We are a toy brand that has its radio-controlled range made under contract. New pilots ask for a ready-to-fly foam toy jet with its transmitter, for gardens, parks and sports halls.

1. It looks like a modern stealth fighter: swept wing, side intakes, two fins leaning outward, and a clean upper side.
2. Two-channel control: throttle, and left or right. With both thumbs off it must settle into a glide by itself.
3. The aircraft, standing on its wheels, fits a tray 400 x 280 mm and 100 mm deep. The transmitter stays within 130 x 115 x 60 mm.
4. Flying mass is at most 35 g.
5. A charge lasts 12 minutes at 3.7 V and an average draw of 2.7 W.
6. Control reaches 80 m in the open, on 2.4 GHz.
7. It takes off from a smooth floor. For hand launches over grass, the wheels come off and go back on without tools.
8. It will be flown into the ground nose first. Nothing hard may lead, and owners must be able to change a broken propeller or fan by hand.
9. The drive stops when the signal is lost or something blocks it.
10. The aircraft's battery comes out without tools and charges on our stock USB lead, which ends in a two-pin Molex 51006 housing. The transmitter runs on two AA cells (IEC R6), reached only with a tool and with no loose screw.
11. We need 100,000 sets a year, at a factory price of no more than US$9 boxed.
12. The maker is a general toy factory. It has stamping, blow moulding, vacuum forming, injection and rubber presses, foam cutting and moulding, die casting, wire forming, printing and circuit assembly, and buys motors, cells, connectors and fasteners from the trade.

**Design reasoning**

**Steering for nine dollars**

The price and the 35 g decide the drive. A single motor needs a rudder, an actuator, hinges and a linkage to steer. A second motor, with its own propeller and transistor, steers without any of these, and it also doubles the thrust. I take two motors and steer by the difference in their speeds. The control surfaces become grooves in the foam.

A fan hidden in the nozzle would suit the look. The nozzle is 22.8 mm across, or 408 mm², while two 45 mm propellers sweep 3,180 mm². For the same standing thrust the fan needs about twice the ideal power, even in a perfect duct, and the charge can't pay for that. The propellers go behind the wing as pushers, with their motors underneath, so the upper side stays clean.

The shafts are 124 mm apart. The blade tips then pass about 10 mm from the fuselage side, and about 15 mm above the floor. At a hand launch the fingers slip back past them, so each motor holder carries a guard: a ring 1.5 mm outside the blade tips, on four arms. The pair weighs 1.8 g, and I estimate its drag at 0.01 N. A finger that comes straight from ahead can still pass between the arms, so the guard needs closer arms before release, and the grip for the launch has to be tested.

Each motor is a bought coreless type, 6 x 14 mm, driving its propeller directly. Its torque falls from 0.9 mN m stalled to nothing at 50,000 rpm, so at 25,000 rpm it has 0.45. I estimate that level flight takes 0.35 at 23,000 rpm, for 0.09 N of thrust. Full throttle gives 0.11 N in flight, and the 0.02 N between them lift 32 g on a slope of only 1 in 16. Gears would allow a larger propeller, but add pieces, noise and cost.

**An airframe that flies itself**

The wing has about 226 cm², counted through the fuselage. At 35 g and a lift coefficient of 0.4 it flies at √(2 x 0.34 / (1.2 x 0.0226 x 0.4)) = 8 m/s; at my 32 g, at 7.6 m/s. Differential thrust only yaws the aircraft, so the wing has 5.5 degrees of dihedral to turn yaw into bank. The tailplane sits 3 degrees nose down against the wing, to trim the glide. I put the centre of gravity at y = 176 and estimate the neutral point at 184. That 8 mm margin is why the cell lies far forward, at y = 110.

For the foam I compare EPS with EPP. EPS is cheaper, but cracks where EPP springs back, and this aircraft will meet the ground often. Flat sheet would need cutting and folding by hand 100,000 times, and gives no rounded fuselage. So the body is steam-moulded EPP at 30 g/l: an upper half with wing and tailplane, a belly, and two fins. At 338 cm³ they weigh 10 g. Beads don't fill a feather edge, so trailing edges stay 3.1 mm thick. Most pockets have 2 degrees of draft.

The nose cone is soft EPDM, glued over a 9 mm foam spigot. Its first 20 mm are solid, and behind that the wall is 0.9 mm. With 15 mm solid, the propeller guards would hold the centre of gravity 2.7 mm further aft, a third of the margin. The 0.5 g of rubber between brings it back, and is a soft weight where a hard one has no place.

**Heat beside foam**

At full throttle each can sheds about 1.8 W. At an estimated 0.033 W/K it runs 55 K above the air, or 90 °C on a warm day. ABS is close to softening there, so the holder is PA6. It is a trough open below to the airstream, with end walls that take the pull when a propeller comes off. A child's fingers could reach the hot can there, so the guard, in PA6 as well, runs forward under it as a half pipe, 1 mm clear of the can and open to the air at both ends. How much hotter the can then runs has to be measured, and the foam beside it too. The propellers are PA6 too, pressed on the 0.8 mm shaft by three flats in the bore. The hub stands 1.7 mm clear of the holder.

**Wheels that come off**

Moulded legs would be thick or would snap. I bend them from 0.7 mm stainless spring wire, which is also the suspension. The nose leg hangs 29 mm below its socket. At 1,500 MPa the wire takes 0.034 mm³ x 1,500 = 51 N mm, so a rearward knock of 1.7 N at the axle, five times the weight at the limit, just bends it for good. An owner can bend it back.

Both legs have a crown of the same width and depth, so one ABS socket serves twice. Its tongue snaps under the wire and should let go at about 6 N. The wheels are PP and run straight on the wire, each kept on by a glued cap. The aircraft stands 3.7 degrees nose up, so that the wing helps to lift it off, but it needs about 2 degrees more.

**Power, and getting at it**

Twelve minutes at 2.7 W take 0.54 Wh. A 150 mAh cell at 3.7 V would hold 0.555 Wh, with almost nothing left for the low-voltage cut-off. So I take 180 mAh, which hold 0.666 Wh and weigh 5.2 g. Full throttle draws 1.6 A. Starting both motors can draw 3 A, which is within the cell's 20C limit of 3.6 A, but briefly above the plug's 2 A rating, so the receiver's program must ramp both motors up to stay under it.

The cell carries the Molex 51005 plug that fits the charging lead. It slides forward from a 19 x 40 mm bay into a foam tunnel. The hatch is hinged at its front, so air and ground press it shut, and its latch is a hairpin moulded in one piece with it. It flexes at every charge, so the hatch is PP. The frame around it is ABS, which glues well.

The receiver is let into the upper half behind the bay. A shunt in the motors' return lets it stop both after half a second with a blocked propeller. Its aerial is a quarter wave, 300 / (4 x 2.4) = 31 mm, and lies in the hollow of the back, away from the motor leads. Those leads run in grooves under the wing.

**The transmitter**

Cells in the two grips would need two boxes and two doors. Side by side behind the board they need one of each, and the case is 34 mm deep from face to back, without the domes round its sticks. Both ABS shells have 1.8 mm walls. Bought stick modules, the button's switch and the lamp are soldered to one board, screwed to the front shell. Each stick springs back to its centre, so the controller has to read a centred throttle as motors off. Two ribs of the rear shell bear the board under each stick. The battery door's M2 screw is held captive by a washer and runs in a brass insert, since a thread in ABS would wear with each change of cells.

At this volume injection moulds pay for every solid plastic piece.

**Order of assembly**

Motors go into their holders, guards over the holders' rear ends, propellers onto the shafts, and the holders under the wing. With the upper body on its back, the receiver is glued in and the motors plugged in. Both motor plugs fit either socket. Crossing them reverses no motor, but exchanges left and right, so the steering is tried on a test cell before the leads are glued down and the belly goes on, with the leg sockets already in it. The cell and its connector go in next, and bay frame with hatch, fins, cone and legs follow. In the transmitter, the finished board is screwed into the front shell and the aerial stub laid in; then the battery leads are plugged in and the rear shell closes it. Cell, propellers and legs can be changed; the receiver is sealed in for good. That is the price of a light body without a second hatch.

**Check against the brief**

- Look: met for the wing, swept 24 degrees in front, the side intakes and the fins, which lean out 15 degrees. Motors and holders hang under the wing, but their last 9 mm, the propellers and the guard rings show behind it. Whether the upper side still counts as clean is a question for the buyer.
- Two channels: met. Hands-off glide: to be tested; the trim is only calculated.
- Tray: met, at 351 x 250 mm and 86 mm high. Transmitter: met, at 115 x 101 x 53 mm over sticks and aerial stub.
- Mass: not shown yet. My estimate of 32 g is 7 g over the 25 g I had budgeted, and leaves only 3 g, so moulded sets have to be weighed.
- Run time: 0.666 / 2.7 gives 14.8 minutes. Twelve minutes use 81% of the charge, and the rest is for the low-voltage cut-off, so to be tested. Steady level flight with the legs on draws about 4.7 W, and lasts 0.666 / 4.7 = 8.5 minutes at most, less what the cut-off takes. This is the weakest point. Twelve minutes of it take 4.7 x 0.2 = 0.94 Wh, so either a cell of over 254 mAh must go in, within the mass, or the buyer must confirm that the 2.7 W include gliding. That answer isn't in yet.
- Reach of 80 m: to be tested.
- Take-off: not met, by estimate. It needs about 8.9 m/s. Thrust falls from 0.24 N standing to 0.11 N at 7.6 m/s, and so to about 0.24 - 0.13 x 8.9 / 7.6 = 0.09 N. Drag grows from 0.09 N to 0.09 x (8.9 / 7.6)² = 0.12 N, or about 0.11 N at the lower lift coefficient on the wheels. A nose leg 4.4 mm longer would raise the nose by 2 degrees, for a lift-off near 7.6 m/s after a long smooth run, with a shallow climb after it. The model doesn't have that leg yet, and it is to be tested. Removable wheels: the legs are made to pull out by hand, but the 6 N is to be tested.
- Nose: met for softness, as 40 mm of rubber lead and the first hard piece, a leg socket, begins 76 mm behind the tip; to be tested for repeated crashes. Propeller changed by hand: it is pressed on without glue, but the pull it needs is to be tested.
- Motor stops: for a blocked propeller, provided for in the receiver, to be tested, above all with hot motors or a low cell. The stop at a lost signal is left to the receiver's program, and is to be tested too.
- Batteries: met for the charging plug and for the transmitter's door, which needs a screwdriver. The stock lead's polarity and charging current must still be checked against the 180 mAh cell. The aircraft's hatch is made to open with a fingernail; the 4 N on its latch is to be tested.
- Volume: not shown; cycle times and the number of moulds have to be worked out. Maker: met, with foam moulding, injection, rubber pressing, wire forming and circuit assembly. Price: not costed, which it must be before moulds are ordered. Fixed surfaces, direct drive and the single battery box serve it.

design.py (build123d, millimetres) builds the pieces and their assembly, and ends with product, the parts list, where each made piece names the folder of its shop programs. Its other words: bodies: what moves as one, the first standing still; joins: how the copies of a body hold; joints: a tree, each at 0 in the pose drawn; after: joints that move first; holds_by: the pair that keeps a setting, or hand, or load; lifted: off the floor for this move; stops: copies that meet at the end of a range; rolls: how it runs on the floor; cables: drawn only; order: each copy with the way it comes from, and how far; show: about six seconds of the product at work; along: threaded on before the wire is fixed; limbs: a latch, tab or flap that bends as part of its piece; yearly: how many are made in a year; spec: the ratings, loads, sizes and flows of such a product; turn: leaves its place by turning; drives: what moves each axis; balances: it walks, flies, swims or balances. Part 1 of 3:

FILE: design.py
"""Two-channel foam toy jet with two pusher propellers, and its transmitter."""

import functools
import math

from build123d import *


# ---------------------------------------------------------------- airframe
# x runs to the port wing tip, y aft from the nose, z up from the seam between the two foam halves.
DRAFT = 2  # of pockets in foam
FOAM_DENSITY = 30  # grams a litre of moulded EPP
CONE_LENGTH = 40
TAIL_END = 332  # where the nozzle leaves the fuselage

# y, half width, edge height, then x and z of deck, valley, flank and crown
BACK = [
    (CONE_LENGTH, 11.5, 1.1, 10.4, 2.4, 8.5, 4, 6.2, 5.3, 3, 6.2),
    (55, 13.3, 1.5, 12.2, 3.2, 10.3, 5.4, 7.6, 7.5, 4, 9),
    (75, 15, 1.8, 14, 3.8, 12, 6.4, 9, 9.4, 4.5, 11.5),
    (86, 15.6, 1.8, 14.4, 3.6, 12.4, 6.2, 9.4, 10.2, 4.6, 12.5),
    (101, 21.5, 2.8, 19.4, 3.4, 13.5, 4.2, 10, 10.8, 4.7, 13.3),  # the intake's lip is thickened
    (115, 23.3, 2.9, 21, 4, 15, 5.2, 10.5, 11.3, 5, 13.7),
    (135, 25, 3, 22.5, 5.5, 17.5, 7.3, 11, 11.8, 5, 14.2),
    (175, 27, 4, 24.5, 7, 19, 8.6, 11.5, 13, 5, 15.2),
    (225, 28.5, 3.5, 25.5, 6, 19, 8.2, 11.5, 13.2, 5, 15.6),
    (255, 29, 3.8, 25, 6.8, 11.5, 8, 9.5, 12.6, 4.5, 15),
    (295, 29, 3.7, 24, 6, 10.5, 5.5, 10, 11.8, 4.5, 14.4),
    (320, 29, 3.7, 24, 4.8, 11, 3.3, 11, 10.8, 4.6, 13.6),
    (TAIL_END, 29, 3.7, 24, 4.4, 11.5, 2.8, 11.5, 10, 4.8, 12.8),
]
# y, half width, depth
CHIN = [(CONE_LENGTH, 11.5, 10.5), (55, 13.3, 11.3), (75, 15, 12), (102, 16, 12.6), (114, 16, 14.7), (135, 15, 14.7)]
# y, half width, depth at the side, half width and depth of the keel
BELLY = [(96, 21, 11, 8, 11), (115, 23.3, 13.8, 9, 14.3), (135, 25, 14.8, 10, 15), (175, 27, 14.8, 10, 15), (215, 28.2, 13, 10, 15),
         (255, 29, 6.5, 9.5, 13.5), (295, 29, 5, 9, 12), (320, 29, 4, 8.5, 11.5), (TAIL_END, 29, 3, 8.5, 11)]
INTAKE_LIP = [(7.5, 121), (17.6, 101.5), (40, 101.5)]  # sweeps forward from the chin; blunt
INTAKE_MOUTH = [(16.6, 93), (14.4, 100), (14.4, 106.5), (16.8, 106.5), (17.9, 100)]  # a scoop between the chin and the lip
INTAKE_NOTCH = [(15.7, 80), (16, 105.5), *INTAKE_LIP[1:], (40, 80)]
# y, half width, height; the sides stand on CANOPY_BASE
CANOPY = [(42, 7, 6.2), (48, 9.6, 10.6), (58, 10.8, 16.6), (68, 11, 19.3), (80, 10.8, 20.2), (98, 9.2, 18.9), (118, 7, 17), (139, 4.5, 14.2)]
CANOPY_BASE = 2
CANOPY_BOWS = (60, 98)
FRAME_WIDTH, FRAME_PROUD = 1.6, 0.4
# y, x of the crest, half width, height; the ridges over the intakes
SHOULDER = [(111, 19.5, 1.5, 2), (119, 19.8, 3, 6), (135, 20.3, 3.9, 8.6), (155, 20.6, 4.2, 10.2), (170, 20.8, 4, 10.6), (181, 20.8, 3, 7.8)]
NOZZLE_LENGTH, NOZZLE_R, NOZZLE_END_R, NOZZLE_Z = 12, 11.4, 10, 0.8
PETALS, PETAL_GAP = 12, 0.9

DIHEDRAL, INCIDENCE = 5.5, 1
WING_DATUM = (27, 254, 0.3)  # the underside at the root's trailing edge
WING_EDGE = 3.1  # thickness of the trailing edge
# x, leading edge, trailing edge, thickness, y of the crest
WING_ROOT = [(14, 124, 259, 11, 190), (21, 128, 256.5, 8.8, 187), (28, 133.5, 254, 7.4, 183), (35, 141, 252.5, 6.7, 180), (42, 150, 251, 6.4, 177)]
WING_PANEL = [WING_ROOT[-1], (124.4, 186.8, 232.3, 4.4, 200), (125, 187.5, 232, 3.8, 200)]
# The tailplane is 3 degrees nose down against the wing. The neutral point, forebody included, is at y = 184 and the centre of gravity at 176,
# 27% of the mean chord: 8 mm of margin against 76,000 mm3 of nose-up moment trim the glide at 7.6 m/s, with a lift coefficient of 0.4.
TAIL_DIHEDRAL, TAIL_INCIDENCE = 0.5, -2
TAIL_DATUM = (27, 290, -0.7)
TAILPLANE = [(23.5, 283, 351, 4.6, 304), (88.5, 303.5, 338.7, 4, 314), (89, 304, 338.5, 3.5, 314)]
TAIL_EDGE = 3.1
GROOVE_WIDTH, GROOVE_DEPTH = 0.7, 0.5
SLAT_LINE = [(43.6, 151), (44.4, 159.6), (126, 196)]
AILERON_LINE = [(32, 256), (32.5, 236.6), (113.4, 221), (113.4, 238)]
ELEVATOR_LINE = [(28.5, 339.5), (90, 328.5)]
ELEVATOR_ROOT_LINE = [(28.5, 333), (28.5, 352)]
# The mould's steam vents leave rosettes of pimples: x and y on the back, the wing and the tailplane, y and z on each face of a fin.
BACK_VENTS, WING_VENTS, TAIL_VENTS = [(0, 152), (0, 203), (-13, 199), (13, 199), (-16, 243), (16, 243)], [(118, 201)], [(81, 316)]
FIN_VENTS = [(317, 41), (297, 19)]
VENT_R, VENT_PIMPLES, PIMPLE_D, PIMPLE_HIGH = 1.6, 6, 0.7, 0.2

FIN_CANT = 15
FIN_X, FIN_SEAT, FIN_FOOT = 26.2, 3.4, 6  # middle, bottom and top of the foot
# z, leading edge, trailing edge, thickness
FIN = [(FIN_SEAT, 251, 330, 6), (FIN_FOOT, 251, 330, 6), (11, 258, 327.5, 4.8), (50.5, 304.8, 345.5, 4), (51.2, 306, 345.5, 3.6)]
FIN_EDGE = 3.1
RUDDER_LINE = [(319, 14), (339, 53)]  # y, z
FIN_TAB = (3.4, 24, 3.3)  # thick, long, deep
FIN_TAB_AT = (FIN_X, 305)

# y, half width, top, bottom, height of the widest line
CONE = [(0, 0.5, -4, -5, -4.5), (2, 1.5, -3.1, -5.9, -4.4), (6, 3.3, -1.6, -7.2, -4), (16, 6.5, 1.3, -9.1, -2.9), (27, 9.2, 3.8, -10.2, -1.4),
        (CONE_LENGTH, 11.7, 6.4, -10.8, 0)]
CONE_WALL, CONE_TIP = 0.9, 20  # the solid tip takes knocks, and balances the motor guards
SPIGOT_LENGTH = 9
GLUE = 0.08  # bond line
PEGS, PEG_D, PEG_HIGH = [(0, 50), (0, 274)], 7, 3  # locate the foam halves
# y, half width, height: the hollows of the upper body
UPPER_ROOMS = [[(59, 6.5, 11), (78, 8, 15), (100, 9.5, 13), (125, 16.5, 10.5), (175, 21.5, 11.5), (225, 22, 12), (264, 18.5, 11)],
               [(284, 8, 10.5), (305, 8, 10.3), (324, 8, 9.5)]]
# x, y, width, length, floor: the hollows of the lower fuselage
LOWER_ROOMS = [(0, 66, 15, 18, -7.5), (0, 248, 17, 34, -9), (0, 304, 15, 40, -7.5), (-16, 221.5, 8, 12, -6.5), (16, 221.5, 8, 12, -6.5),
               (-17.6, 144, 5, 28, -8.5), (17.6, 144, 5, 28, -8.5)]

# ---------------------------------------------------------------- drives
MOTOR_X, MOTOR_FACE, MOTOR_Z = 62, 254, -0.6
MOTOR_D, MOTOR_LENGTH, SHAFT_D, SHAFT_OUT = 6, 14, 0.8, 6.5  # coreless motor 0614
HOLDER_D, HOLDER_STEM, HOLDER_WALL, HOLDER_EAR, HOLDER_NOTCH = 7.8, 10, 1, 1.6, 2.6
HOLDER_WINDOW, HOLDER_WINDOW_Y = (4.4, 5), -4  # from the motor's face
HOLDER_FRONT = MOTOR_FACE - MOTOR_LENGTH - HOLDER_WALL - HOLDER_STEM
GUARD_R, GUARD_FRONT, GUARD_LENGTH, GUARD_WALL, GUARD_ARMS = 24, 3.2, 4, 0.8, 4  # the ring round a propeller; its front is from the motor's face
GUARD_SLEEVE, GUARD_EDGE, GUARD_EYE = -3, 1.5, 2.2  # front of the full sleeve, edge of the half pipe below the shaft, radius round the hub
NACELLE = [(214, 2.5, 4.6), (221, 5.5, 0.8), (231, 7.6, -1.6), (245, 7.6, -1.8)]  # y, half width, bottom
PROP_GAP, HUB_D, HUB_LENGTH = 2.8, 3, 6
HUB_BORE, HUB_FLATS = 0.9, 0.71  # three flats in the bore are crushed by the shaft
BLADE_AT, BLADE_THICK = 3.4, 0.75  # along the hub
BLADE_CAMBER = 0.05  # of the chord: the blade bows toward the nose, and its aft face is nearly flat
BLADE = [(1, 2.2, 24), (4, 3, 24), (9, 5.6, 19), (15, 7.6, 14), (19.5, 7.2, 11), (21.7, 5.4, 10), (22.5, 3, 10)]  # radius, chord, angle
LEAD_D = 0.6
LEAD_WAY = [(12, 209), (48, 209), (56, 212), (60.5, 218), (MOTOR_X, 225), (MOTOR_X, HOLDER_FRONT + 2)]
LEAD_GROOVE = (2.6, 1.2)  # wide, deep

# ---------------------------------------------------------------- undercarriage
WIRE_D, WIRE_BEND = 0.7, 1.4
WHEEL_D, RIM, SPOKES, SPOKE = 14.5, 1.3, 4, 0.8
WHEEL_HUB_D, WHEEL_SLEEVE_D, WHEEL_BORE = 3, 2.4, 0.9
WHEEL_INSIDE, WHEEL_OUTSIDE = 1.3, 4  # the hub's ends, from the rim's middle
CAP_LENGTH, CAP_GRIP, WHEEL_PLAY = 4.5, 3.2, 0.3
AXLE_END = WHEEL_OUTSIDE + WHEEL_PLAY + CAP_GRIP
WHEEL_OFFSET = WIRE_BEND + WHEEL_INSIDE  # from the leg's corner to the rim
NOSE_LEG_Y, MAIN_LEG_Y, MAIN_AXLE_Y, TRACK = 91, 224, 217, 70
SIT = 3.7  # nose up on its wheels, so that the wing helps to lift it off the ground; about 2 degrees more are needed
NOSE_AXLE_Z = -41.75
MAIN_AXLE_Z = NOSE_AXLE_Z + (MAIN_AXLE_Y - NOSE_LEG_Y) * math.tan(math.radians(SIT))
CROWN_WIDTH, CROWN_DEPTH = 11, 9  # the part of each leg in its socket
CROWN_SPLAY = 0.5  # free, a crown is this much narrower at its top and wider at the socket's mouth
NOSE_SOCKET_Z, MAIN_SOCKET_Z = -12.5, -14.8  # their mouths
SOCKET_BODY, SOCKET_FLANGE, SOCKET_SLOT = (14.6, 5), (17.5, 7.5), 1.5
DETENT_WIDTH, DETENT_THICK, DETENT_BARB, DETENT_SLIT = 4.5, 1, 0.5, 1  # a tongue of the socket snaps under the crown
DETENT_Y, DETENT_Z = WIRE_D / 2 - DETENT_BARB, CROWN_DEPTH - WIRE_D / 2 - 0.65  # the barb's crest
THIN = 1.25  # wall of the aircraft's plastic pieces

# ---------------------------------------------------------------- battery bay and receiver
KEEL_Z = -15
BAY, BAY_Y = (19, 40), 138
BAY_FRONT, BAY_REAR = BAY_Y - BAY[1] / 2, BAY_Y + BAY[1] / 2
FLANGE, COLLAR = 3, 3  # width of the frame's flange, height of its collar
SCOOP, HATCH_LEDGE = (11, 5, 2.8), 4  # the fingernail's recess behind the latch; the foam in the bay's rear corners
HOOD_Z = KEEL_Z + SCOOP[2] + THIN  # top of the scoop's roof
HATCH_GAP, HINGE_PIN_D, HINGE_PLAY = 0.2, 2.2, 0.2
HINGE_Y, HINGE_Z = BAY_FRONT + 1.7, KEEL_Z - 0.2  # in front, so that air and ground press the hatch shut
HATCH_REAR = BAY_REAR - HATCH_GAP
HATCH_OPEN, LATCH_BEND = 127, 11  # the hatch swings forward to the nose wheel
LATCH_WIDTH, LATCH_THICK, LATCH_BARB = 9, 1.6, 1  # a hairpin; 4 N on its tab free it
LATCH_LIP, TAB_Z = (4.4, 0.8, 0.8), KEEL_Z + 0.2  # the tab ends inside the belly, in a lip for the nail
LATCH_ROOT, LATCH_LOOP, LATCH_LOOP_R = 5.2, (4.1, -4.5), 0.9  # from the hatch's rear; y and z of the loop's centre
CATCH_Z, BARB_RISE = HOOD_Z - 0.05, 0.4  # the barbs lie on the scoop's roof; their faces follow their swing about the loop
CELL, CELL_Y = (17, 28, 7.5), 109.7  # 751726 pouch with its protection board
TUNNEL, TUNNEL_FLOOR = (18.2, 29), -8.5  # at its floor; takes a cell that is 0.5 oversize and has swollen by a tenth
TUNNEL_FRONT = CELL_Y - TUNNEL[1] / 2
CELL_STOP = (1.2, 5, -4)  # thickness, foot and top of the hatch's gusset behind the cell
LEAD_SOCKET, CELL_PLUG, PLUG_OUT = (6.8, 10, 4.8), (5.2, 9, 3.4), 4.5  # Molex 51006 and 51005; the plug stands out so far
LEAD_SOCKET_AT, CELL_LEAD_D, CELL_LEAD_PITCH = (-5, 130.5), 1, 2  # its leads' end
LEAD_GRIP = (2.4, 10, 1.2)  # the groove in which the receiver's supply leads are glued
RECEIVER, RECEIVER_Y, RECEIVER_Z = (26, 36, 0.8), 180, -6.2  # the parts hang from RECEIVER_Z
ROOM_FLOOR, ROOM_WIDTH = -11.5, 43.4
ROOF = (0, 127, 8.4, 68, 0)  # x, y, width, length and underside of the rib over cell and bay
# Likewise, the bulkheads on each side of the switch and the post behind them, into which the receiver is let.
RECEIVER_PADS = [(0, RECEIVER_Y + y, wide, long, RECEIVER_Z) for y, wide, long in ((-10, 32.6, 5), (5, 32.6, 7), (21.5, 9, 13))]
PH = (5.9, 7.6, 4.8, 2, 1.35, 0.75)  # JST PH socket: wide, deep, high, pitch, pins from its back, hole
PICO = (4.25, 5.5, 3.5, 1.25, 1.05, 0.5)  # Molex PicoBlade socket
CELL_LEADS_AT, MOTOR_SOCKET_AT = [(-1.1, -15.5), (1.1, -15.5)], (7, 13.3)  # on the receiver; minus and plus
SLIDE_AT, AERIAL_AT = (8.8, -3), (-10, -15.5)
SWITCH_WELL, SWITCH_WELL_X = (9, 10), -8  # takes a fingertip, and shows the lamp
LEAD_HOLE = 0.9
AERIAL_LENGTH = 31  # a quarter wave at 2.4 GHz

# ---------------------------------------------------------------- transmitter
# x to its right, y toward its antenna, z out of its face, from the seam between the shells.
WALL, FACE_Z, BACK_Z = 1.8, 13, -21
# one half, from the notch beside the antenna round to the bottom: x and y of the seam, of the face's edge and of the back's edge
CASE = [
    (15, 29.3, 15, 26.5, 15, 24), (25, 30.8, 23, 27.8, 23, 24.8), (35.5, 29, 29, 26, 30, 23.3), (42, 24, 32.5, 21, 34.5, 19),
    (46.5, 15.5, 34.5, 12.5, 37, 12), (52, 2.5, 37.5, 0.5, 39.5, 1), (56, -11, 39.5, -10, 42, -10), (57.5, -25, 41, -19, 43.5, -21),
    (55.5, -40, 41.5, -25.5, 44, -31), (51, -48.3, 40.5, -29, 43.3, -36), (45.5, -50.3, 38.5, -30.2, 41.3, -37), (39.5, -47, 35, -29.7, 38, -35),
    (32.5, -39.8, 29.5, -28.2, 30.5, -30), (24, -35.5, 22, -27.6, 22, -28), (12, -34.6, 11, -27.5, 11, -27.5), (0, -34.5, 0, -27.5, 0, -27.5),
]
BROW = [(0, 31.8, 0, 29, 0, 26.5), (8, 31.2, 8, 28.4, 8, 25.9), CASE[0]]
LIP, LIP_INSET = 1.2, 1.05
SEAM_WIDTH, SEAM_DEPTH = 0.6, 0.4
BROW_SEAM = [(0, 10), (4, 10.8), (8, 14), (15.5, 21.5), (24, 26.6), (26.5, 28.4), (27.3, 32)]  # its ends run square down the top wall
PANEL_SEAM = [(0, 7), (4.5, 8), (8.3, 9.4), (11.5, 7), (12.2, 2), (13.3, -5), (16.8, -12), (22.5, -17.5), (24.8, -21.5), (22.5, -25.3), (16, -25.8),
              (8, -25.8), (0, -25.8)]
GRIP_SEAM = [(58, -11), (50, -13.3), (44.5, -20), (40, -30), (33, -43.5)]
STICK_X, PIVOT_Z, STICK_THROW = 33, 9, 25
DOME_R, WINDOW, WINDOW_CORNER = 17.2, 20, 7
SKIRT_R, SKIRT_WALL, SKIRT_ANGLE = 14.8, 1.2, 72
NECK_D, NECK_TOP, THUMB_PEG_D = 5.8, 19, 3.4  # heights from the pivot
THUMB_D, THUMB_DISH_D, THUMB_LOW, THUMB_RIM, THUMB_TOP, THUMB_RIBS = 15, 9, 17, 19.5, 22.5, 20
LEVER_D, LEVER_TOP = 4, 12  # a thumb's 20 N across the travel bend it with 60 MPa
RIBS, RIB_HIGH, RIB_CRUSH = 3, 0.2, 0.05  # crush ribs in the bores of skirt and button
MODULE, MODULE_POT = (13, 13, 10), (3, 9, 9.5)  # stick module and its potentiometer
MODULE_LEGS = [(x, y) for x in (-5, 5) for y in (-6, 6)]
MODULE_PINS = [(8, y) for y in (-2.5, 0, 2.5)]
STICKS = [(-STICK_X, 0), (STICK_X, 90)]  # x and turn of the throttle and the steering module
BUTTON_AT, BUTTON_D, BUTTON_TOP, RING_D, RING_HIGH = (0, -1.8), 8.2, 16, 13, 2
BUTTON_TRAVEL, BUTTON_GRIP = 0.25, 4
BUTTON_FLANGE_D, BUTTON_FLANGE = 10.4, 1.2  # keeps the button in the shell
LAMP_AT, LAMP_D, LAMP_LIFT, LAMP_PITCH = (0, 14.4), 5, 3.3, 2.54
STUB_D, STUB_TIP_D, STUB_STEP, STUB_TOP = 8.6, 7.2, 40.5, 51
STUB_BARREL_D, STUB_BARREL_Y, STUB_BARREL = 11, 23.4, 6.2  # lies in a cradle between the shells
BOARD_Z, BOARD_THICK = 2.5, 1.6  # its top
BOARD_OUTLINE = [(44, -19), (44, 4), (37, 19)]
BOARD_SCREWS = [(x, y) for x in (-17, 17) for y in (-14.5, 14.5)]
SUPPLY_AT, TX_AERIAL_AT = (35, -12.5), (-7, 17)  # the supply's socket is on the board's back
STICK_RIB, STICK_RIB_X, STICK_RIB_Y = (10.4, 1.4), 34.4, 2.5  # two in the rear shell bear the board under each stick
CASE_SCREWS = [(s * x, y) for s in (-1, 1) for x, y in ((27, 23), (43, -31))]
SCREW_D, SCREW_LENGTH, PILOT_D, CLEAR_D, BOSS_D, WELL_D = 2.2, 9.5, 1.7, 2.4, 4.6, 5
AA_D, AA_LENGTH, AA_PITCH = 14.3, 50.3, 14.8  # IEC R6
BOX, BOX_Y, BOX_FLOOR, BOX_WALL = (56.5, 29.8), -6, -4.5, 1.5  # battery box
AA_Z = BOX_FLOOR - AA_D / 2 - 0.05
DOOR, DOOR_THICK, DOOR_GAP = (BOX[0] + 2.2, BOX[1] + 2.2), 1.5, 0.2
DOOR_SCREW_Y, EAR_D, EAR_SINK = 14.5, 7.4, 2
CAPTIVE_D, CAPTIVE_LENGTH, CAPTIVE_THREAD, CAPTIVE_WAIST, CAPTIVE_HEAD = 2, 10, 3.5, 1.4, (4, 1.6)  # the door's screw, M2
RETAINER, INSERT = (4, 0.8), (3, 3)  # diameter and length of its threaded washer and its brass insert
RETAINER_Z = BACK_Z + DOOR_THICK + EAR_SINK + RETAINER[1] + 0.1  # floor of the washer's recess
INSERT_Z = BACK_Z + EAR_SINK + CAPTIVE_LENGTH - CAPTIVE_THREAD - 0.2
TONGUE_X, TONGUE = 16, (6, 2.2, 1.2)
CONTACT, CONTACT_PIP, CONTACT_RIB, CONTACT_SLOT = (0.5, 10, 12), 1, 1.2, 0.65
SPRING_FITTED = BOX[0] - AA_LENGTH - 2 * CONTACT[0] - CONTACT_PIP  # 8 free
TRANSMITTER_AT, TRANSMITTER_TURN, TRANSMITTER_TILT = (141, 104), 58, 51
TRANSMITTER_HEIGHT = 45

# ---------------------------------------------------------------- switches as sold
SLIDE_SWITCH_L = 8.5  # body length along the travel
SLIDE_SWITCH_W = 3.7  # body width
SLIDE_SWITCH_H = 3.5  # body height, along the lever
SLIDE_SWITCH_LEVER = 5  # how far the lever stands out
SLIDE_SWITCH_LEVER_X = 2  # lever size along the travel
SLIDE_SWITCH_LEVER_Y = 1.5  # lever size across
SLIDE_SWITCH_TRAVEL = 2  # travel from one position to the next
SLIDE_SWITCH_PINS = [[-2.5, 0], [0, 0], [2.5, 0]]  # pins' places on the board, x and y
SLIDE_SWITCH_PIN = 0.6  # pin width
TACT_SWITCH_W = 6  # body, both ways
TACT_SWITCH_H = 11  # height of the button's top over the board
TACT_SWITCH_HB = 3.5  # height of the body over the board
TACT_SWITCH_BUTTON = 3.5  # button diameter
TACT_SWITCH_PX = 6.5  # terminals apart along x
TACT_SWITCH_PY = 4.5  # terminals apart along y
TACT_SWITCH_LEG = 0.7  # terminal width
TACT_SWITCH_PIN = 3.5  # terminal length below the board's top
TACT_SWITCH_SPAN = 7  # width over the terminals


# ---------------------------------------------------------------- shaping helpers
def tan(degrees):
    return math.tan(math.radians(degrees))


def curve(poles):
    """A smooth curve from the first control point to the last."""
    spans = len(poles) - 3
    return Edge.make_bspline(poles, [0, 0, 0, *range(spans + 1), spans, spans, spans], 3)


def closed(*edges):
    """The face inside a run of curves, whose gaps are closed by straight lines."""
    gaps = [Edge.make_line(a @ 1, b @ 0) for a, b in zip(edges, [*edges[1:], edges[0]]) if (a @ 1 - b @ 0).length > 1e-6]
    return Face(Wire([*edges, *gaps]))


def row_at(rows, s):
    """The row at station s, on curves through the rows that never overshoot them."""
    rates = [[(v - u) / (b[0] - a[0]) for u, v in zip(a, b)] for a, b in zip(rows, rows[1:])]
    slopes = [rates[0], *([2 * p * q / (p + q) if p * q > 0 else 0 for p, q in zip(a, b)] for a, b in zip(rates, rates[1:])), rates[-1]]
    k = max([0, *(i for i in range(len(rows) - 1) if rows[i][0] <= s)])
    h = rows[k + 1][0] - rows[k][0]
    t = (s - rows[k][0]) / h
    return [(1 + 2 * t) * (1 - t) ** 2 * a + t * (1 - t) ** 2 * h * p + t * t * (3 - 2 * t) * b + t * t * (t - 1) * h * q
            for a, b, p, q in zip(rows[k], rows[k + 1], slopes[k], slopes[k + 1])]


def faired(rows, steps, start=None, end=None):
    """Rows at even stations."""
    start, end = rows[0][0] if start is None else start, rows[-1][0] if end is None else end
    return [row_at(rows, start + (end - start) * k / steps) for k in range(steps + 1)]


def arch(y, half, crown, x=0):
    """A curve across the fuselage at y: up the port side through (x, z) control points, over the crown and down again."""
    return curve([*((x + u, y, z) for u, z in half), (x, y, crown), *((x - u, y, z) for u, z in half[::-1])])


def lofted(sections, ruled=False):
    with BuildPart() as body:
        loft(sections, ruled=ruled, clean=False)
    return body.part


def stroke(points, width):
    """A narrow band along a run of straight lines."""
    with BuildSketch() as band:
        for a, b in zip(points, points[1:]):
            a, b = Vector(a), Vector(b)
            with Locations((a + b) / 2):
                SlotCenterToCenter((b - a).length, width, rotation=math.degrees(math.atan2(b.Y - a.Y, b.X - a.X)))
    return band.sketch


def ribbon(points, width, ring=False):
    """A narrow band along a smooth curve through the points."""
    line = Edge.make_spline([Vector(p) for p in points], periodic=ring)
    count = 3 * len(points)
    steps = [k / count for k in range(count + (not ring))]
    sides = [Edge.make_spline([line @ t + (line % t).cross(Vector(0, 0, way * width / 2)) for t in steps[::way]], periodic=ring) for way in (1, -1)]
    if not ring:
        return closed(*sides)
    inner, outer = sorted(sides, key=lambda side: side.length)
    return Face(Wire([outer]), [Wire([inner])])


def pocket(centre, size, start, end, radius=1.0, draft=DRAFT):
    """A drafted block with round corners: size at height start, narrowing toward height end."""
    less = 2 * abs(end - start) * tan(draft)
    with BuildPart() as block:
        for z, cut in ((start, 0), (end, less)):
            with BuildSketch(Plane.XY.offset(z)), Locations(centre):
                if radius:
                    RectangleRounded(size[0] - cut, size[1] - cut, radius)
                else:
                    Rectangle(size[0] - cut, size[1] - cut)
        loft(ruled=True)
    return block.part


def peg(centre, d, start, end, draft=1.0):
    """A drafted pin or hole: d at height start, narrowing toward height end."""
    with BuildPart() as pin:
        with BuildSketch(Plane.XZ):
            Polygon((0, start), (d / 2, start), (d / 2 - abs(end - start) * tan(draft), end), (0, end), align=None)
        revolve(axis=Axis.Z)
    return Pos(*centre) * pin.part


def crush_ribs(d, start, end):
    """Ribs that bite on a pin of that diameter, in a bore along z; their lead-in is at start."""
    bite, root = d / 2 - RIB_CRUSH, d / 2 + RIB_HIGH + 0.2
    with BuildPart() as rib:
        with BuildSketch(Plane.XZ):
            Polygon((root - 0.3, start), (root, start), (root, end + 0.2), (bite, end + 0.2), (bite, start + 0.8), align=None)
        extrude(amount=0.25, both=True)
    with BuildPart() as ribs:
        with PolarLocations(0, RIBS, 30):
            add(rib.part)
    return ribs.part


def vent_marks(skin, spots, toward):
    """Rosettes of pimples, where lines from the spots first meet the skin."""
    rosette = [Vector(), *(Vector(VENT_R, 0).rotate(Axis.Z, 360 * k / VENT_PIMPLES) for k in range(VENT_PIMPLES))]
    with BuildPart() as marks:
        for spot in spots:
            for offset in rosette:
                at, outward = skin.find_intersection_points(Axis(Plane(spot, z_dir=toward).from_local_coords(offset), toward))[0]
                with Locations(Plane(at, z_dir=outward).offset(PIMPLE_HIGH)):
                    Cylinder(PIMPLE_D / 2, 1, align=(Align.CENTER, Align.CENTER, Align.MAX))
    return marks.part


def top_marks(skin, spots):
    return vent_marks(skin, [(x, y, 50) for x, y in spots], (0, 0, -1))


def both_sides(shape):
    return [shape, shape.mirror(Plane.YZ)]


# ---------------------------------------------------------------- airframe: outer shapes
def wing_under(x, y):
    return WING_DATUM[2] + (x - WING_DATUM[0]) * tan(DIHEDRAL) + (WING_DATUM[1] - y) * tan(INCIDENCE)


def tail_under(x, y):
    return TAIL_DATUM[2] + (x - TAIL_DATUM[0]) * tan(TAIL_DIHEDRAL) + (TAIL_DATUM[1] - y) * tan(TAIL_INCIDENCE)


def aerofoil(row, under, edge):
    """A flat-bottomed section with a round nose and a blunt trailing edge."""
    x, lead, trail, thick, crest = row
    poles = [(lead + 2.5, 0), (lead + 0.2, 0), (lead - 0.3, 1.6), (lead + 0.25 * (crest - lead), 0.82 * thick), (crest, 1.08 * thick),
             ((crest + trail) / 2, 0.65 * thick + 0.35 * edge), (trail - 0.2, edge)]
    top = curve([(x, y, under(x, y) + z) for y, z in poles])
    return closed(top, Edge.make_line(top @ 1, (x, trail, under(x, trail))))


def panel_lines(surface, lines):
    """The grooves that lines, seen from above, leave in a wing's top."""
    with BuildPart() as grooves:
        for line in lines:
            extrude(stroke(line, GROOVE_WIDTH), amount=20, dir=(0, 0, 1))
        add(Pos(0, 0, -GROOVE_DEPTH) * surface, mode=Mode.SUBTRACT)
    return grooves.part


@functools.cache
def wing():
    with BuildPart() as half:
        loft([aerofoil(row, wing_under, WING_EDGE) for row in WING_ROOT])
        loft([aerofoil(row, wing_under, WING_EDGE) for row in WING_PANEL], ruled=True)
    return half.part


@functools.cache
def tailplane():
    return lofted([aerofoil(row, tail_under, TAIL_EDGE) for row in TAILPLANE], ruled=True)


@functools.cache
def back():
    sections = []
    for y, w, edge, *rest in faired(BACK, 36):
        sections.append(closed(arch(y, [(w + 0.1, -1), (w - 0.15, edge), *zip(rest[::2], rest[1::2])], rest[-1])))
    return lofted(sections)


@functools.cache
def canopy(proud=0.0):
    sections = []
    for y, w, top in faired(CANOPY, 16):
        w, high = w + proud, top + proud - CANOPY_BASE
        sections.append(closed(arch(y, [(w, CANOPY_BASE), (0.93 * w, CANOPY_BASE + 0.4 * high), (0.72 * w, CANOPY_BASE + 0.8 * high),
                                        (0.36 * w, CANOPY_BASE + high)], CANOPY_BASE + high)))
    return lofted(sections)


def shoulder():
    return lofted([closed(arch(y, [(w, 0.5), (0.85 * w, 0.6 * top), (0.4 * w, top)], top, x)) for y, x, w, top in faired(SHOULDER, 12)])


def chin():
    return lofted([closed(arch(y, [(w + 0.2, 1), (w - 0.2 * d, -0.55 * d), (w - 0.36 * d, -0.95 * d), (0.35 * w, -d)], -d)) for y, w, d in faired(CHIN, 24)])


def belly():
    return lofted([closed(arch(y, [(w + 0.2, 1), (w - 0.12 * d, -0.55 * d), (w - 0.22 * d, -d), (w - 8, -d), (k + 3, -d), (k, -keel), (k / 2, -keel)], -keel))
                   for y, w, d, k, keel in faired(BELLY, 20)])


def cone_shape(inset=0.0, start=0.0, end=CONE_LENGTH):
    """The nose, or what lies inset inside it."""
    sections = []
    for y, w, top, bottom, mid in faired(CONE, 16, start, end):
        w, up, down = w - inset, top - mid - inset, bottom - mid + inset
        square = 0.1 * y / CONE_LENGTH
        half = [(0.36 * w, mid + down), ((0.72 + 0.3 * square) * w, mid + (0.82 + square) * down), (0.97 * w, mid + 0.36 * down), (1.02 * w, mid),
                (0.97 * w, mid + 0.32 * up), (0.68 * w, mid + 0.8 * up), (0.3 * w, mid + up)]
        sections.append(closed(arch(y, [(0, mid + down), *half], mid + up)))
    return lofted(sections)


@functools.cache
def nozzle():
    with BuildPart() as jet:
        with BuildSketch(Plane.XY.offset(NOZZLE_Z)):
            end = TAIL_END + NOZZLE_LENGTH
            Polygon((0, TAIL_END - 4), (NOZZLE_R, TAIL_END - 4), (NOZZLE_R, TAIL_END + 2), (NOZZLE_END_R, end), (NOZZLE_END_R - 1, end + 0.6), (0, end + 0.6),
                    align=None)
        axis = Axis((0, 0, NOZZLE_Z), (0, 1, 0))
        revolve(axis=axis)
        with BuildSketch(Plane.XZ.offset(-TAIL_END - 2.5)), Locations((0, NOZZLE_Z)), PolarLocations(NOZZLE_END_R - 0.4, PETALS, 180 / PETALS):
            Polygon((0, 0), (3, -1.5 * PETAL_GAP), (3, 1.5 * PETAL_GAP), align=None)
        extrude(amount=-NOZZLE_LENGTH, mode=Mode.SUBTRACT)
    return jet.part


def fin_x(z):
    return FIN_X + max(z - FIN_FOOT, 0) * tan(FIN_CANT)


def fin_section(z, lead, trail, thick):
    x, chord = fin_x(z), trail - lead
    side = [(FIN_EDGE / 2, trail), (0.4 * thick, trail - 0.2 * chord), (0.54 * thick, lead + 0.4 * chord), (0.48 * thick, lead + 4), (0.25 * thick, lead)]
    return closed(curve([*((x + u, y, z) for u, y in side), *((x - u, y, z) for u, y in side[::-1])]))


def wing_plane(lift=0.0):
    """The port wing's underside, or a plane above it."""
    return Plane((*WING_DATUM[:2], WING_DATUM[2] + lift), x_dir=(1, 0, tan(DIHEDRAL)), z_dir=(-tan(DIHEDRAL), tan(INCIDENCE), 1))


def nacelle():
    """The fairing under the wing that cradles a motor holder."""
    sections = []
    for y, w, bottom in faired(NACELLE, 6):
        top = wing_under(MOTOR_X, y) + 1.6
        sections.append(closed(arch(y, [(w, top), (0.95 * w, (top + bottom) / 2), (0.7 * w, bottom)], bottom, MOTOR_X)))
    return lofted(sections)


def motor_ways():
    """The cradle of the port motor holder and the groove for its leads."""
    with BuildPart() as ways:
        extrude(Pos(0, 0, -6) * stroke(LEAD_WAY, LEAD_GROOVE[0]), amount=16, dir=(0, 0, 1))
        split(bisect_by=wing_plane(LEAD_GROOVE[1]), keep=Keep.BOTTOM)
        with BuildSketch(Plane.XZ.offset(-HOLDER_FRONT)), Locations((MOTOR_X, MOTOR_Z - 4)):
            SlotCenterToCenter(8, HOLDER_D + GLUE, rotation=90)
        extrude(amount=HOLDER_FRONT - MOTOR_FACE)
    return ways.part


def fin_seat():
    z, lead, trail, thick = FIN[0]
    with BuildPart() as seat:
        extrude(fin_section(z, lead - GLUE, trail + GLUE, thick + 2 * GLUE), amount=10, dir=(0, 0, 1))
        with BuildSketch(Plane.XY.offset(-2)), Locations(FIN_TAB_AT):
            Rectangle(FIN_TAB[0] + 2 * GLUE, FIN_TAB[1] + 2 * GLUE)
        extrude(amount=FIN_SEAT + 3)
    return seat.part


def canopy_frames():
    """Two bows over the canopy, and the sill that runs round it."""
    with BuildPart() as bands:
        with Locations((0, (CANOPY[0][0] + CANOPY_BOWS[1]) / 2 + 0.3, 15)):
            Box(30, CANOPY_BOWS[1] - CANOPY[0][0] + 0.2, 24)
        add(Pos(0, 0, FRAME_WIDTH) * back(), mode=Mode.INTERSECT)
        with Locations(*[(0, y, 15) for y in CANOPY_BOWS]):
            Box(32, FRAME_WIDTH, 23)
        add(canopy(FRAME_PROUD), mode=Mode.INTERSECT)
    return bands.part


def spigot():
    return cone_shape(CONE_WALL + GLUE, CONE_LENGTH - SPIGOT_LENGTH, CONE_LENGTH + 1)


def upper_room(rows):
    return lofted([closed(arch(y, [(w, -1), (0.92 * w, 0.25 * high), (min(0.8 * w, 7), 0.55 * high), (3, high)], high)) for y, w, high in faired(rows, 12)])


def pad(row, top=20):
    """A drafted block that hangs in the hollow of the back."""
    x, y, wide, long, under = row
    more = 2 * (top - under) * tan(DRAFT)
    return pocket((x, y), (wide + more, long + more), top, under)


def intake_mouths():
    with BuildPart() as scoop:
        with BuildSketch(Plane.XY.offset(-16)):
            Polygon(*INTAKE_MOUTH[::-1], align=None)
        extrude(amount=30, dir=(0, 0, 1))
    return both_sides(scoop.part)


def receiver_rooms():
    """Open to the top of the lower fuselage: the rooms of the receiver with its bulkheads and of its parts, and the cell's tunnel"""
    front, step, rear = RECEIVER_Y - RECEIVER[1] / 2 - 0.6, RECEIVER_Y - 9, LEAD_WAY[0][1] + 3
    more = 2 * (1 - TUNNEL_FLOOR) * tan(DRAFT)
    return [pocket((0, (front + rear) / 2), (ROOM_WIDTH, rear - front), 1, RECEIVER_Z - GLUE),
            pocket((0, front + 7), (RECEIVER[0] - 1.8, 13), 1, RECEIVER_Z - 1.8),
            pocket((0, (step + rear - 0.5) / 2), (RECEIVER[0] - 1.4, rear - 0.5 - step), 1, ROOM_FLOOR),
            pocket((0, CELL_Y), [v + more for v in TUNNEL], 1, TUNNEL_FLOOR, 0.6)]


def nose_socket_place():
    return Location((0, NOSE_LEG_Y - (CROWN_WIDTH + CROWN_SPLAY) / 2, NOSE_SOCKET_Z), (0, 0, 90))


def main_socket_place():
    return Location((0, MAIN_LEG_Y, MAIN_SOCKET_Z))


# ---------------------------------------------------------------- airframe: pieces
@functools.cache
def make_upper_body():
    with BuildPart() as side:
        add(wing())
        add(panel_lines(wing(), [SLAT_LINE, AILERON_LINE]), mode=Mode.SUBTRACT)
        add([nacelle(), top_marks(wing(), WING_VENTS)])
    with BuildPart() as tail:
        add(tailplane())
        add(panel_lines(tailplane(), [ELEVATOR_LINE, ELEVATOR_ROOT_LINE]), mode=Mode.SUBTRACT)
        add(top_marks(tailplane(), TAIL_VENTS))
    with BuildPart() as hollows:  # the glue face and the hollows over it
        with Locations((0, TAIL_END / 2, -10)):
            Box(2 * BELLY[-1][1] + 1.4, 2 * TAIL_END, 20)
        add([upper_room(rows) for rows in UPPER_ROOMS])
        add([pad(row) for row in (ROOF, *RECEIVER_PADS)], mode=Mode.SUBTRACT)
    with BuildPart() as body:
        add(back())
        with BuildSketch(Plane.XY.offset(-2)):
            Polygon(*INTAKE_NOTCH[::-1], align=None)
            mirror(about=Plane.YZ)
        extrude(amount=20, dir=(0, 0, 1), mode=Mode.SUBTRACT)
        add(intake_mouths(), mode=Mode.SUBTRACT)
        add([canopy(), spigot(), nozzle(), *both_sides(shoulder()), top_marks(back(), BACK_VENTS)])
        add(canopy_frames())
        add([*both_sides(side.part), *both_sides(tail.part)])
        add(pocket((0, RECEIVER_Y), (ROOM_WIDTH, 2 * RECEIVER[1]), 0.5, ROOM_FLOOR))  # stock for the bulkheads
        add(hollows.part, mode=Mode.SUBTRACT)
        add([*both_sides(fin_seat()), *both_sides(motor_ways())], mode=Mode.SUBTRACT)
        # the receiver's seat, and the groove that grips its supply leads
        add(pocket((0, RECEIVER_Y), (RECEIVER[0] + 0.4, RECEIVER[1] + 0.4), RECEIVER_Z - 1, RECEIVER_Z + RECEIVER[2] + GLUE), mode=Mode.SUBTRACT)
        add(pocket((0, ROOF[1] + (ROOF[3] - LEAD_GRIP[1]) / 2 + 1), (LEAD_GRIP[0] + 0.2, LEAD_GRIP[1] + 2), -1, LEAD_GRIP[2], 0), mode=Mode.SUBTRACT)
        add([peg(at, PEG_D + 2 * GLUE + 2 * tan(10), -1, PEG_HIGH + 0.3, 10) for at in PEGS], mode=Mode.SUBTRACT)
    return body.part


@functools.cache
def make_lower_fuselage():
    with BuildPart() as body:
        add(belly())
        with BuildSketch(Plane.XY.offset(2)):
            Polygon((0, 90), (40, 90), *INTAKE_LIP[::-1], (0, INTAKE_LIP[0][1]), align=None)
            mirror(about=Plane.YZ)
        extrude(amount=20, dir=(0, 0, -1), mode=Mode.SUBTRACT)
        add([chin(), spigot(), nozzle()])
        split(bisect_by=Plane.XY, keep=Keep.BOTTOM)
        add([peg(at, PEG_D, 0, PEG_HIGH, 10) for at in PEGS])
        add(intake_mouths(), mode=Mode.SUBTRACT)
        # open to the belly: seats of the frame's flange, collar and scoop, room for the barbs, and the bay
        below, seat = KEEL_Z - 1, KEEL_Z + THIN
        add(pocket((0, BAY_Y), (BAY[0] + 2 * FLANGE + 0.3, BAY[1] + 2 * FLANGE + 0.3), below, seat, 2), mode=Mode.SUBTRACT)
        add(pocket((0, BAY_Y), (BAY[0] + 2 * THIN + 0.4, BAY[1] + 2 * THIN + 0.4), below, KEEL_Z + COLLAR + 0.2), mode=Mode.SUBTRACT)
        add(pocket((0, BAY_REAR), (SCOOP[0] + 2 * THIN + 0.3, 2 * (SCOOP[1] + THIN) + 0.3), below, HOOD_Z + GLUE, 2), mode=Mode.SUBTRACT)
        add(pocket((0, HATCH_REAR), (LATCH_WIDTH + 2, 2 * LATCH_BARB + 1.6), below, CATCH_Z + 3.5), mode=Mode.SUBTRACT)
        add(pocket((0, BAY_Y), (LATCH_WIDTH + 2.4, BAY[1] + 0.2), below, 1, 0.6), mode=Mode.SUBTRACT)
        add(pocket((0, BAY_Y - HATCH_LEDGE / 2), (BAY[0] + 0.4, BAY[1] + 0.4 - HATCH_LEDGE), below, 1, 0.6), mode=Mode.SUBTRACT)
        for room in receiver_rooms():
            add(room, mode=Mode.SUBTRACT)
        add([pocket((x, y), (wide, long), 1, floor, 2) for x, y, wide, long, floor in LOWER_ROOMS], mode=Mode.SUBTRACT)
        add(pocket((SWITCH_WELL_X, RECEIVER_Y + SLIDE_AT[1]), SWITCH_WELL, below, ROOM_FLOOR + 0.5, 1.5, 8), mode=Mode.SUBTRACT)
        for place in (nose_socket_place(), main_socket_place()):
            add(place * pocket((0, 0), [v + 0.4 for v in SOCKET_FLANGE], -2, THIN, 1.6), mode=Mode.SUBTRACT)
            add(place * pocket((0, 0), [v + 0.2 for v in SOCKET_BODY], 0, CROWN_DEPTH + THIN + GLUE, 1, 1), mode=Mode.SUBTRACT)
    return body.part


@functools.cache
def make_port_fin():
    with BuildPart() as fin:
        loft([fin_section(*row) for row in FIN], ruled=True)
        blade = fin.part
        for way in (1, -1):  # the rudder line, on each face
            with BuildPart(mode=Mode.PRIVATE) as groove:
                extrude(Plane.YZ * stroke(RUDDER_LINE, GROOVE_WIDTH), amount=60, dir=(1, 0, 0))
                split(bisect_by=Plane((FIN_X, 0, FIN_FOOT), z_dir=(way, 0, -way * tan(FIN_CANT))))
                add(Pos(-way * GROOVE_DEPTH / 2, 0, 0) * blade, mode=Mode.SUBTRACT)
            add(groove.part, mode=Mode.SUBTRACT)
            add(vent_marks(blade, [(FIN_X + 30 * way, y, z) for y, z in FIN_VENTS], (-way, 0, 0)))
        with BuildSketch(Plane.XY.offset(FIN_SEAT)), Locations(FIN_TAB_AT):
            Rectangle(*FIN_TAB[:2])
        extrude(amount=-FIN_TAB[2])
    return fin.part


def make_starboard_fin():
    with BuildPart() as fin:
        add(mirror(make_port_fin(), about=Plane.YZ, mode=Mode.PRIVATE))
    return fin.part


def make_nose_cone():
    with BuildPart() as cone:
        add(cone_shape())
        add(cone_shape(CONE_WALL, CONE_TIP, CONE_LENGTH + 1), mode=Mode.SUBTRACT)
    return cone.part


# ---------------------------------------------------------------- drives
def make_motor_holder():
    """A trough along y, open below, so that the air cools the can. The can is glued in it between two walls, which take the thrust and the pull
    of taking a propeller off. The leads leave through the stem, which is glued into the wing."""
    front, outer, notch = HOLDER_FRONT - MOTOR_FACE, HOLDER_D / 2, HOLDER_NOTCH / 2
    with BuildPart() as holder:
        with BuildSketch(Plane.XY):
            Polygon((0, front), (outer, front), (outer, GLUE + HOLDER_WALL), (0, GLUE + HOLDER_WALL), align=None)
        revolve(axis=Axis((0, 0, 0), (0, -1, 0)), revolution_arc=180)
        for y in (-MOTOR_LENGTH, GLUE + HOLDER_WALL):  # the walls reach past the axis
            with BuildSketch(Plane.XZ.offset(-y)):
                Polygon((-outer, 0), (1 - outer, -HOLDER_EAR), (outer - 1, -HOLDER_EAR), (outer, 0), align=None)
            extrude(amount=HOLDER_WALL)
        with BuildSketch(Plane.XZ.offset(-GLUE)):  # the can's bed
            Circle((MOTOR_D + GLUE) / 2)
        extrude(amount=MOTOR_LENGTH + GLUE, mode=Mode.SUBTRACT)
        with BuildSketch(Plane.XZ.offset(-front)):
            Circle((MOTOR_D + GLUE) / 2)
        extrude(amount=-HOLDER_STEM, mode=Mode.SUBTRACT)
        with BuildSketch(Plane.XZ):  # notches for the bush and the leads, with a lead-in
            Circle(notch)
            Polygon((-notch, 0), (-notch - 0.4, -HOLDER_EAR), (notch + 0.4, -HOLDER_EAR), (notch, 0), align=None)
        extrude(amount=-front, both=True, mode=Mode.SUBTRACT)
        add(pocket((0, HOLDER_WINDOW_Y), HOLDER_WINDOW, outer + 1, 0), mode=Mode.SUBTRACT)
    return holder.part


def make_motor_guard():
    """About the motor's shaft: a ring round the propeller, on a sleeve that is glued over the holder's rear end. Under the can the sleeve runs forward
    as a half pipe, open at both ends, which keeps fingers off the can and lets air through."""
    bore, seat = (HOLDER_D + GLUE) / 2, HOLDER_WALL + 2 * GLUE
    outer, front, rear = bore + GUARD_WALL, -MOTOR_LENGTH - HOLDER_WALL, seat + GUARD_WALL
    with BuildPart() as arm:
        with BuildSketch(Plane.XZ):
            Polygon((bore + 0.3, rear - 1.5), (GUARD_R + 0.4, GUARD_FRONT + 0.2), (GUARD_R + 0.4, GUARD_FRONT + 1.2), (bore + 0.3, rear - 0.1), align=None)
        extrude(amount=GUARD_WALL / 2, both=True)
    with BuildPart() as guard:
        with BuildSketch(Plane.XZ):
            Polygon((bore + 0.1, front), (outer, front), (outer + 0.1, rear), (bore, rear), align=None)
        revolve(axis=Axis.Z)
        with Locations((0, GUARD_EDGE, GUARD_SLEEVE)):  # room for the wing and the nacelle
            Box(3 * outer, 3 * outer, 20, align=(Align.CENTER, Align.MAX, Align.MAX), mode=Mode.SUBTRACT)
        with BuildSketch(Plane.XY.offset(seat)):  # the lip behind the holder's wall
            Circle(bore + 0.2)
            Circle(GUARD_EYE, mode=Mode.SUBTRACT)
            with Locations((0, HOLDER_EAR)):
                Rectangle(3 * outer, 2 * outer, align=(Align.CENTER, Align.MIN), mode=Mode.SUBTRACT)
        extrude(amount=GUARD_WALL)
        with BuildSketch(Plane.XZ), Locations((GUARD_R + GUARD_WALL / 2, GUARD_FRONT + GUARD_LENGTH / 2)):
            RectangleRounded(GUARD_WALL, GUARD_LENGTH, 0.3)
        revolve(axis=Axis.Z)
        with PolarLocations(0, GUARD_ARMS, 45):
            add(arm.part)
    return guard.part


def make_motor_can():
    with BuildPart() as can:
        Cylinder(MOTOR_D / 2, MOTOR_LENGTH, align=(Align.CENTER, Align.CENTER, Align.MAX))
        fillet(can.edges().group_by(Axis.Z)[-1], 0.4)
        Cylinder(1.1, 1)  # the front bush
        with Locations((0, 0, 0.5)):
            Hole(SHAFT_D / 2 + 0.03, MOTOR_LENGTH - 1.5)
    return can.part


def make_motor_shaft():
    with BuildPart() as shaft:
        with Locations((0, 0, SHAFT_OUT)):
            Cylinder(SHAFT_D / 2, SHAFT_OUT + MOTOR_LENGTH - 2.05, align=(Align.CENTER, Align.CENTER, Align.MAX))
        chamfer(shaft.edges().group_by(Axis.Z)[-1], 0.1)
    return shaft.part


def blade_plane(radius, angle):
    """Across the blade at that radius, with x along the chord toward the leading edge."""
    return Plane((radius, 0, BLADE_AT), x_dir=(0, 1, -tan(angle)), z_dir=(1, 0, 0))


@functools.cache
def make_port_propeller():
    """Turns right-handed about z, and blows along z."""
    with BuildPart() as blade:
        for radius, chord, angle in faired(BLADE, 14):
            half, thick = chord / 2, BLADE_THICK / 2 * (1 + 1.2 / radius ** 0.5 / 2)
            aft, fore = thick - BLADE_CAMBER * chord, -thick - BLADE_CAMBER * chord
            with BuildSketch(blade_plane(radius, angle)):
                add(closed(curve([(-half, 0.2), (-0.4 * half, aft), (0.5 * half, aft), (half, 0.5 * thick), (half, -0.5 * thick), (0.5 * half, fore),
                                  (-0.4 * half, fore), (-half, -0.2)])))
        loft()
    with BuildPart() as propeller:
        with BuildSketch(Plane.XZ):
            Polygon((0, 0), (HUB_D / 2 - 0.1, 0), (HUB_D / 2, BLADE_AT), (HUB_D / 2 - 0.05, HUB_LENGTH - 1), (HUB_D / 2 - 0.6, HUB_LENGTH), (0, HUB_LENGTH),
                    align=None)
        revolve(axis=Axis.Z)
        with PolarLocations(0, 2):
            add(blade.part)
        with BuildSketch():  # pressed on the 0.8 shaft, down to the bore's floor
            Circle(HUB_BORE / 2)
            RegularPolygon(HUB_FLATS / 2, 3, major_radius=False, mode=Mode.INTERSECT)
        extrude(amount=SHAFT_OUT - PROP_GAP, mode=Mode.SUBTRACT)
        Cone(HUB_BORE / 2 + 0.15, HUB_FLATS / 2 - 0.05, 0.45, align=(Align.CENTER, Align.CENTER, Align.MIN), mode=Mode.SUBTRACT)  # lead-in
    return propeller.part


def make_starboard_propeller():
    with BuildPart() as propeller:
        add(mirror(make_port_propeller(), about=Plane.YZ, mode=Mode.PRIVATE))
    return propeller.part


# ---------------------------------------------------------------- undercarriage
def nose_leg_corners():
    top, hook = NOSE_SOCKET_Z + CROWN_DEPTH - WIRE_D / 2, NOSE_LEG_Y - CROWN_WIDTH
    return [(0, hook - CROWN_SPLAY, NOSE_SOCKET_Z + 0.5), (0, hook + CROWN_SPLAY, top), (0, NOSE_LEG_Y, top), (0, NOSE_LEG_Y, NOSE_AXLE_Z),
            (WHEEL_OFFSET + AXLE_END, NOSE_LEG_Y, NOSE_AXLE_Z)]


def main_leg_corners():
    half = [(TRACK / 2 + AXLE_END, MAIN_AXLE_Y, MAIN_AXLE_Z), (TRACK / 2 - WHEEL_OFFSET + 0.8, MAIN_AXLE_Y, MAIN_AXLE_Z),
            ((CROWN_WIDTH + 1.5 * CROWN_SPLAY) / 2, MAIN_LEG_Y, MAIN_SOCKET_Z - 1.5),
            ((CROWN_WIDTH - CROWN_SPLAY) / 2, MAIN_LEG_Y, MAIN_SOCKET_Z + CROWN_DEPTH - WIRE_D / 2)]
    return half + [(-x, y, z) for x, y, z in half[::-1]]

def bent_wire(corners):
    corners = [Vector(c) for c in corners]
    with BuildPart() as wire:
        with BuildLine() as path:
            last = corners[0]
            for a, b, c in zip(corners, corners[1:], corners[2:]):
                before, after = (b - a).normalized(), (c - b).normalized()
                back_off = WIRE_BEND * tan(before.get_angle(after) / 2)
                Line(last, b - before * back_off)
                last = b + after * back_off
                TangentArc(b - before * back_off, last, tangent=before)
            Line(last, corners[-1])
        with BuildSketch(Plane(corners[0], z_dir=corners[1] - corners[0])):
            Circle(WIRE_D / 2)
        sweep(path=path.wire())
    return wire.part


def make_nose_leg():
    return bent_wire(nose_leg_corners())


def make_main_leg():
    return bent_wire(main_leg_corners())


def socket_slot():
    """The crown's slot, with a groove at each end and a relief that faces the tongue."""
    with BuildPart() as slot:
        add(pocket((0, 0), (CROWN_WIDTH - 0.6, SOCKET_SLOT), 0, CROWN_DEPTH, 0.2, 2))
        with BuildSketch():
            SlotOverall(CROWN_WIDTH + WIRE_D, WIRE_D + 0.1)
        extrude(amount=CROWN_DEPTH)
        add(pocket((0, DETENT_Y - 0.45), (DETENT_WIDTH + 2 * DETENT_SLIT - 0.3, 1.2), 0, CROWN_DEPTH + THIN, 0, 0.5))
        add(pocket((0, 0), (CROWN_WIDTH + 2.4, SOCKET_SLOT + 1.2), -0.1, 0.5, 0.5, 40))  # lead-in
    return slot.part


def detent_window(low):
    """The room round the tongue, from the socket's top down to that height."""
    return pocket((0, DETENT_Y + 2), (DETENT_WIDTH + 2 * DETENT_SLIT + 0.2, 4.2), CROWN_DEPTH + THIN + 1, low, 0, 0.5)


def make_gear_socket():
    """The crown of a leg springs into the grooves, and snaps behind the tongue's barb; a pull of 6 N takes it out again."""
    root, slope = SOCKET_SLOT / 2 - 0.15, DETENT_BARB + 0.2
    back = root + DETENT_THICK
    with BuildPart() as socket:
        with BuildSketch():
            RectangleRounded(*SOCKET_FLANGE, 1.6)
        extrude(amount=THIN)
        add(pocket((0, 0), SOCKET_BODY, 0, CROWN_DEPTH + THIN, 1, 1))
        add([socket_slot(), detent_window(THIN)], mode=Mode.SUBTRACT)
        with BuildSketch(Plane.YZ):
            Polygon((root + 0.2, 0.5), (back, 0.5), (back, THIN), (back - 0.1, DETENT_Z + slope), (DETENT_Y + slope, DETENT_Z + slope),
                    (DETENT_Y, DETENT_Z), (DETENT_Y, DETENT_Z - 0.2), (root - 0.1, DETENT_Z - 2), (root, 0.8), align=None)
        extrude(amount=DETENT_WIDTH / 2, both=True)
    return socket.part


def make_wheel():
    with BuildPart() as wheel:
        with BuildSketch(Plane.XZ):
            with Locations((WHEEL_D / 2 - RIM / 2, 0)):
                RectangleRounded(RIM, RIM, 0.5)
            Polygon((WHEEL_BORE / 2, -WHEEL_INSIDE + 0.2), (WHEEL_BORE / 2 + 0.2, -WHEEL_INSIDE), (WHEEL_HUB_D / 2 - 0.1, -WHEEL_INSIDE), (WHEEL_HUB_D / 2, 0),
                    (WHEEL_HUB_D / 2 - 0.1, WHEEL_INSIDE),
                    (WHEEL_SLEEVE_D / 2, WHEEL_INSIDE + 0.3), (WHEEL_SLEEVE_D / 2 - 0.05, WHEEL_OUTSIDE), (WHEEL_BORE / 2, WHEEL_OUTSIDE), align=None)
        revolve(axis=Axis.Z)
        with BuildSketch(), PolarLocations(0, SPOKES):
            add(ribbon([(1, -0.1), (2.6, -0.6), (4, 0), (5.2, 1.1), (6.4, 1.3)], SPOKE))
        extrude(amount=SPOKE / 2, both=True)
    return wheel.part


def make_wheel_cap():
    with BuildPart() as cap:
        with BuildSketch(Plane.XZ):
            bore, outer = (WIRE_D + GLUE) / 2, WHEEL_SLEEVE_D / 2
            Polygon((bore + 0.2, 0), (outer + 0.05, 0), (outer, CAP_LENGTH - 0.5), (outer - 0.4, CAP_LENGTH), (0, CAP_LENGTH), (0, CAP_GRIP), (bore, CAP_GRIP),
                    (bore, 0.3), align=None)
        revolve(axis=Axis.Z)
    return cap.part


# ---------------------------------------------------------------- battery bay
def hinge_slot():
    """The hatch's pins drop in from above, and the foam shuts them in."""
    with BuildPart() as slot:
        with BuildSketch(Plane.YZ), Locations((HINGE_Y, HINGE_Z + 2)):
            SlotCenterToCenter(4, HINGE_PIN_D + HINGE_PLAY, rotation=90)
        extrude(amount=BAY[0] / 2 + FLANGE, both=True)
    return slot.part


def nail_scoop():
    return pocket((0, BAY_REAR), (SCOOP[0], 2 * SCOOP[1]), KEEL_Z, KEEL_Z + SCOOP[2], 1.5, 5)


def make_bay_frame():
    with BuildPart() as frame:
        with BuildSketch(Plane.XY.offset(KEEL_Z)), Locations((0, BAY_Y)):
            RectangleRounded(BAY[0] + 2 * FLANGE, BAY[1] + 2 * FLANGE, 2)
        extrude(amount=THIN)
        with BuildSketch(Plane.XY.offset(KEEL_Z)), Locations((0, BAY_Y)):
            RectangleRounded(BAY[0] + 2 * THIN, BAY[1] + 2 * THIN, 1.6)
        extrude(amount=COLLAR)
        add(pocket((0, BAY_REAR), (SCOOP[0] + 2 * THIN, 2 * (SCOOP[1] + THIN)), KEEL_Z, HOOD_Z, 2))  # the hood over the scoop
        with BuildSketch(Plane.YZ), Locations((HINGE_Y, HINGE_Z)):  # cradles of the hinge pins
            radius = (HINGE_PIN_D + HINGE_PLAY) / 2 + THIN
            Circle(radius)
            with Locations((0, radius + 0.4)):
                Rectangle(2 * radius, 2 * radius, mode=Mode.SUBTRACT)
        extrude(amount=BAY[0] / 2 + FLANGE, both=True)
        with BuildSketch(Plane.XY.offset(KEEL_Z)), Locations((0, BAY_Y)):
            RectangleRounded(*BAY, 0.5)
        extrude(amount=HOOD_Z - KEEL_Z, mode=Mode.SUBTRACT)
        with Locations((0, HINGE_Y, KEEL_Z)):
            Box(BAY[0], 10, 4, align=(Align.CENTER, Align.CENTER, Align.MAX), mode=Mode.SUBTRACT)
        add([hinge_slot(), nail_scoop()], mode=Mode.SUBTRACT)
    return frame.part


def latch_loop(radius):
    """Where the latch's free leg meets its loop, the loop's top, and where its fixed leg meets it."""
    y, z = HATCH_REAR - LATCH_LOOP[0], LATCH_LOOP[1]
    return (y + radius, z), (y, z + radius), (y - radius, z)


def hairpin(outside):
    """The latch's section; outside runs up the rear of its free leg."""
    root, outer, inner = HATCH_REAR - LATCH_ROOT, latch_loop(LATCH_LOOP_R + LATCH_THICK), latch_loop(LATCH_LOOP_R)
    with BuildSketch(Plane.YZ) as section:
        with BuildLine():
            Polyline(inner[0], (HATCH_REAR - LATCH_THICK - 0.25, CATCH_Z + 1), (HATCH_REAR - LATCH_THICK - 0.1, TAB_Z), *outside, outer[0])
            ThreePointArc(*outer)
            Polyline(outer[2], (root - LATCH_THICK, KEEL_Z + THIN), (root, KEEL_Z + THIN), inner[2])
            ThreePointArc(*inner)
        make_face()
    return section.sketch
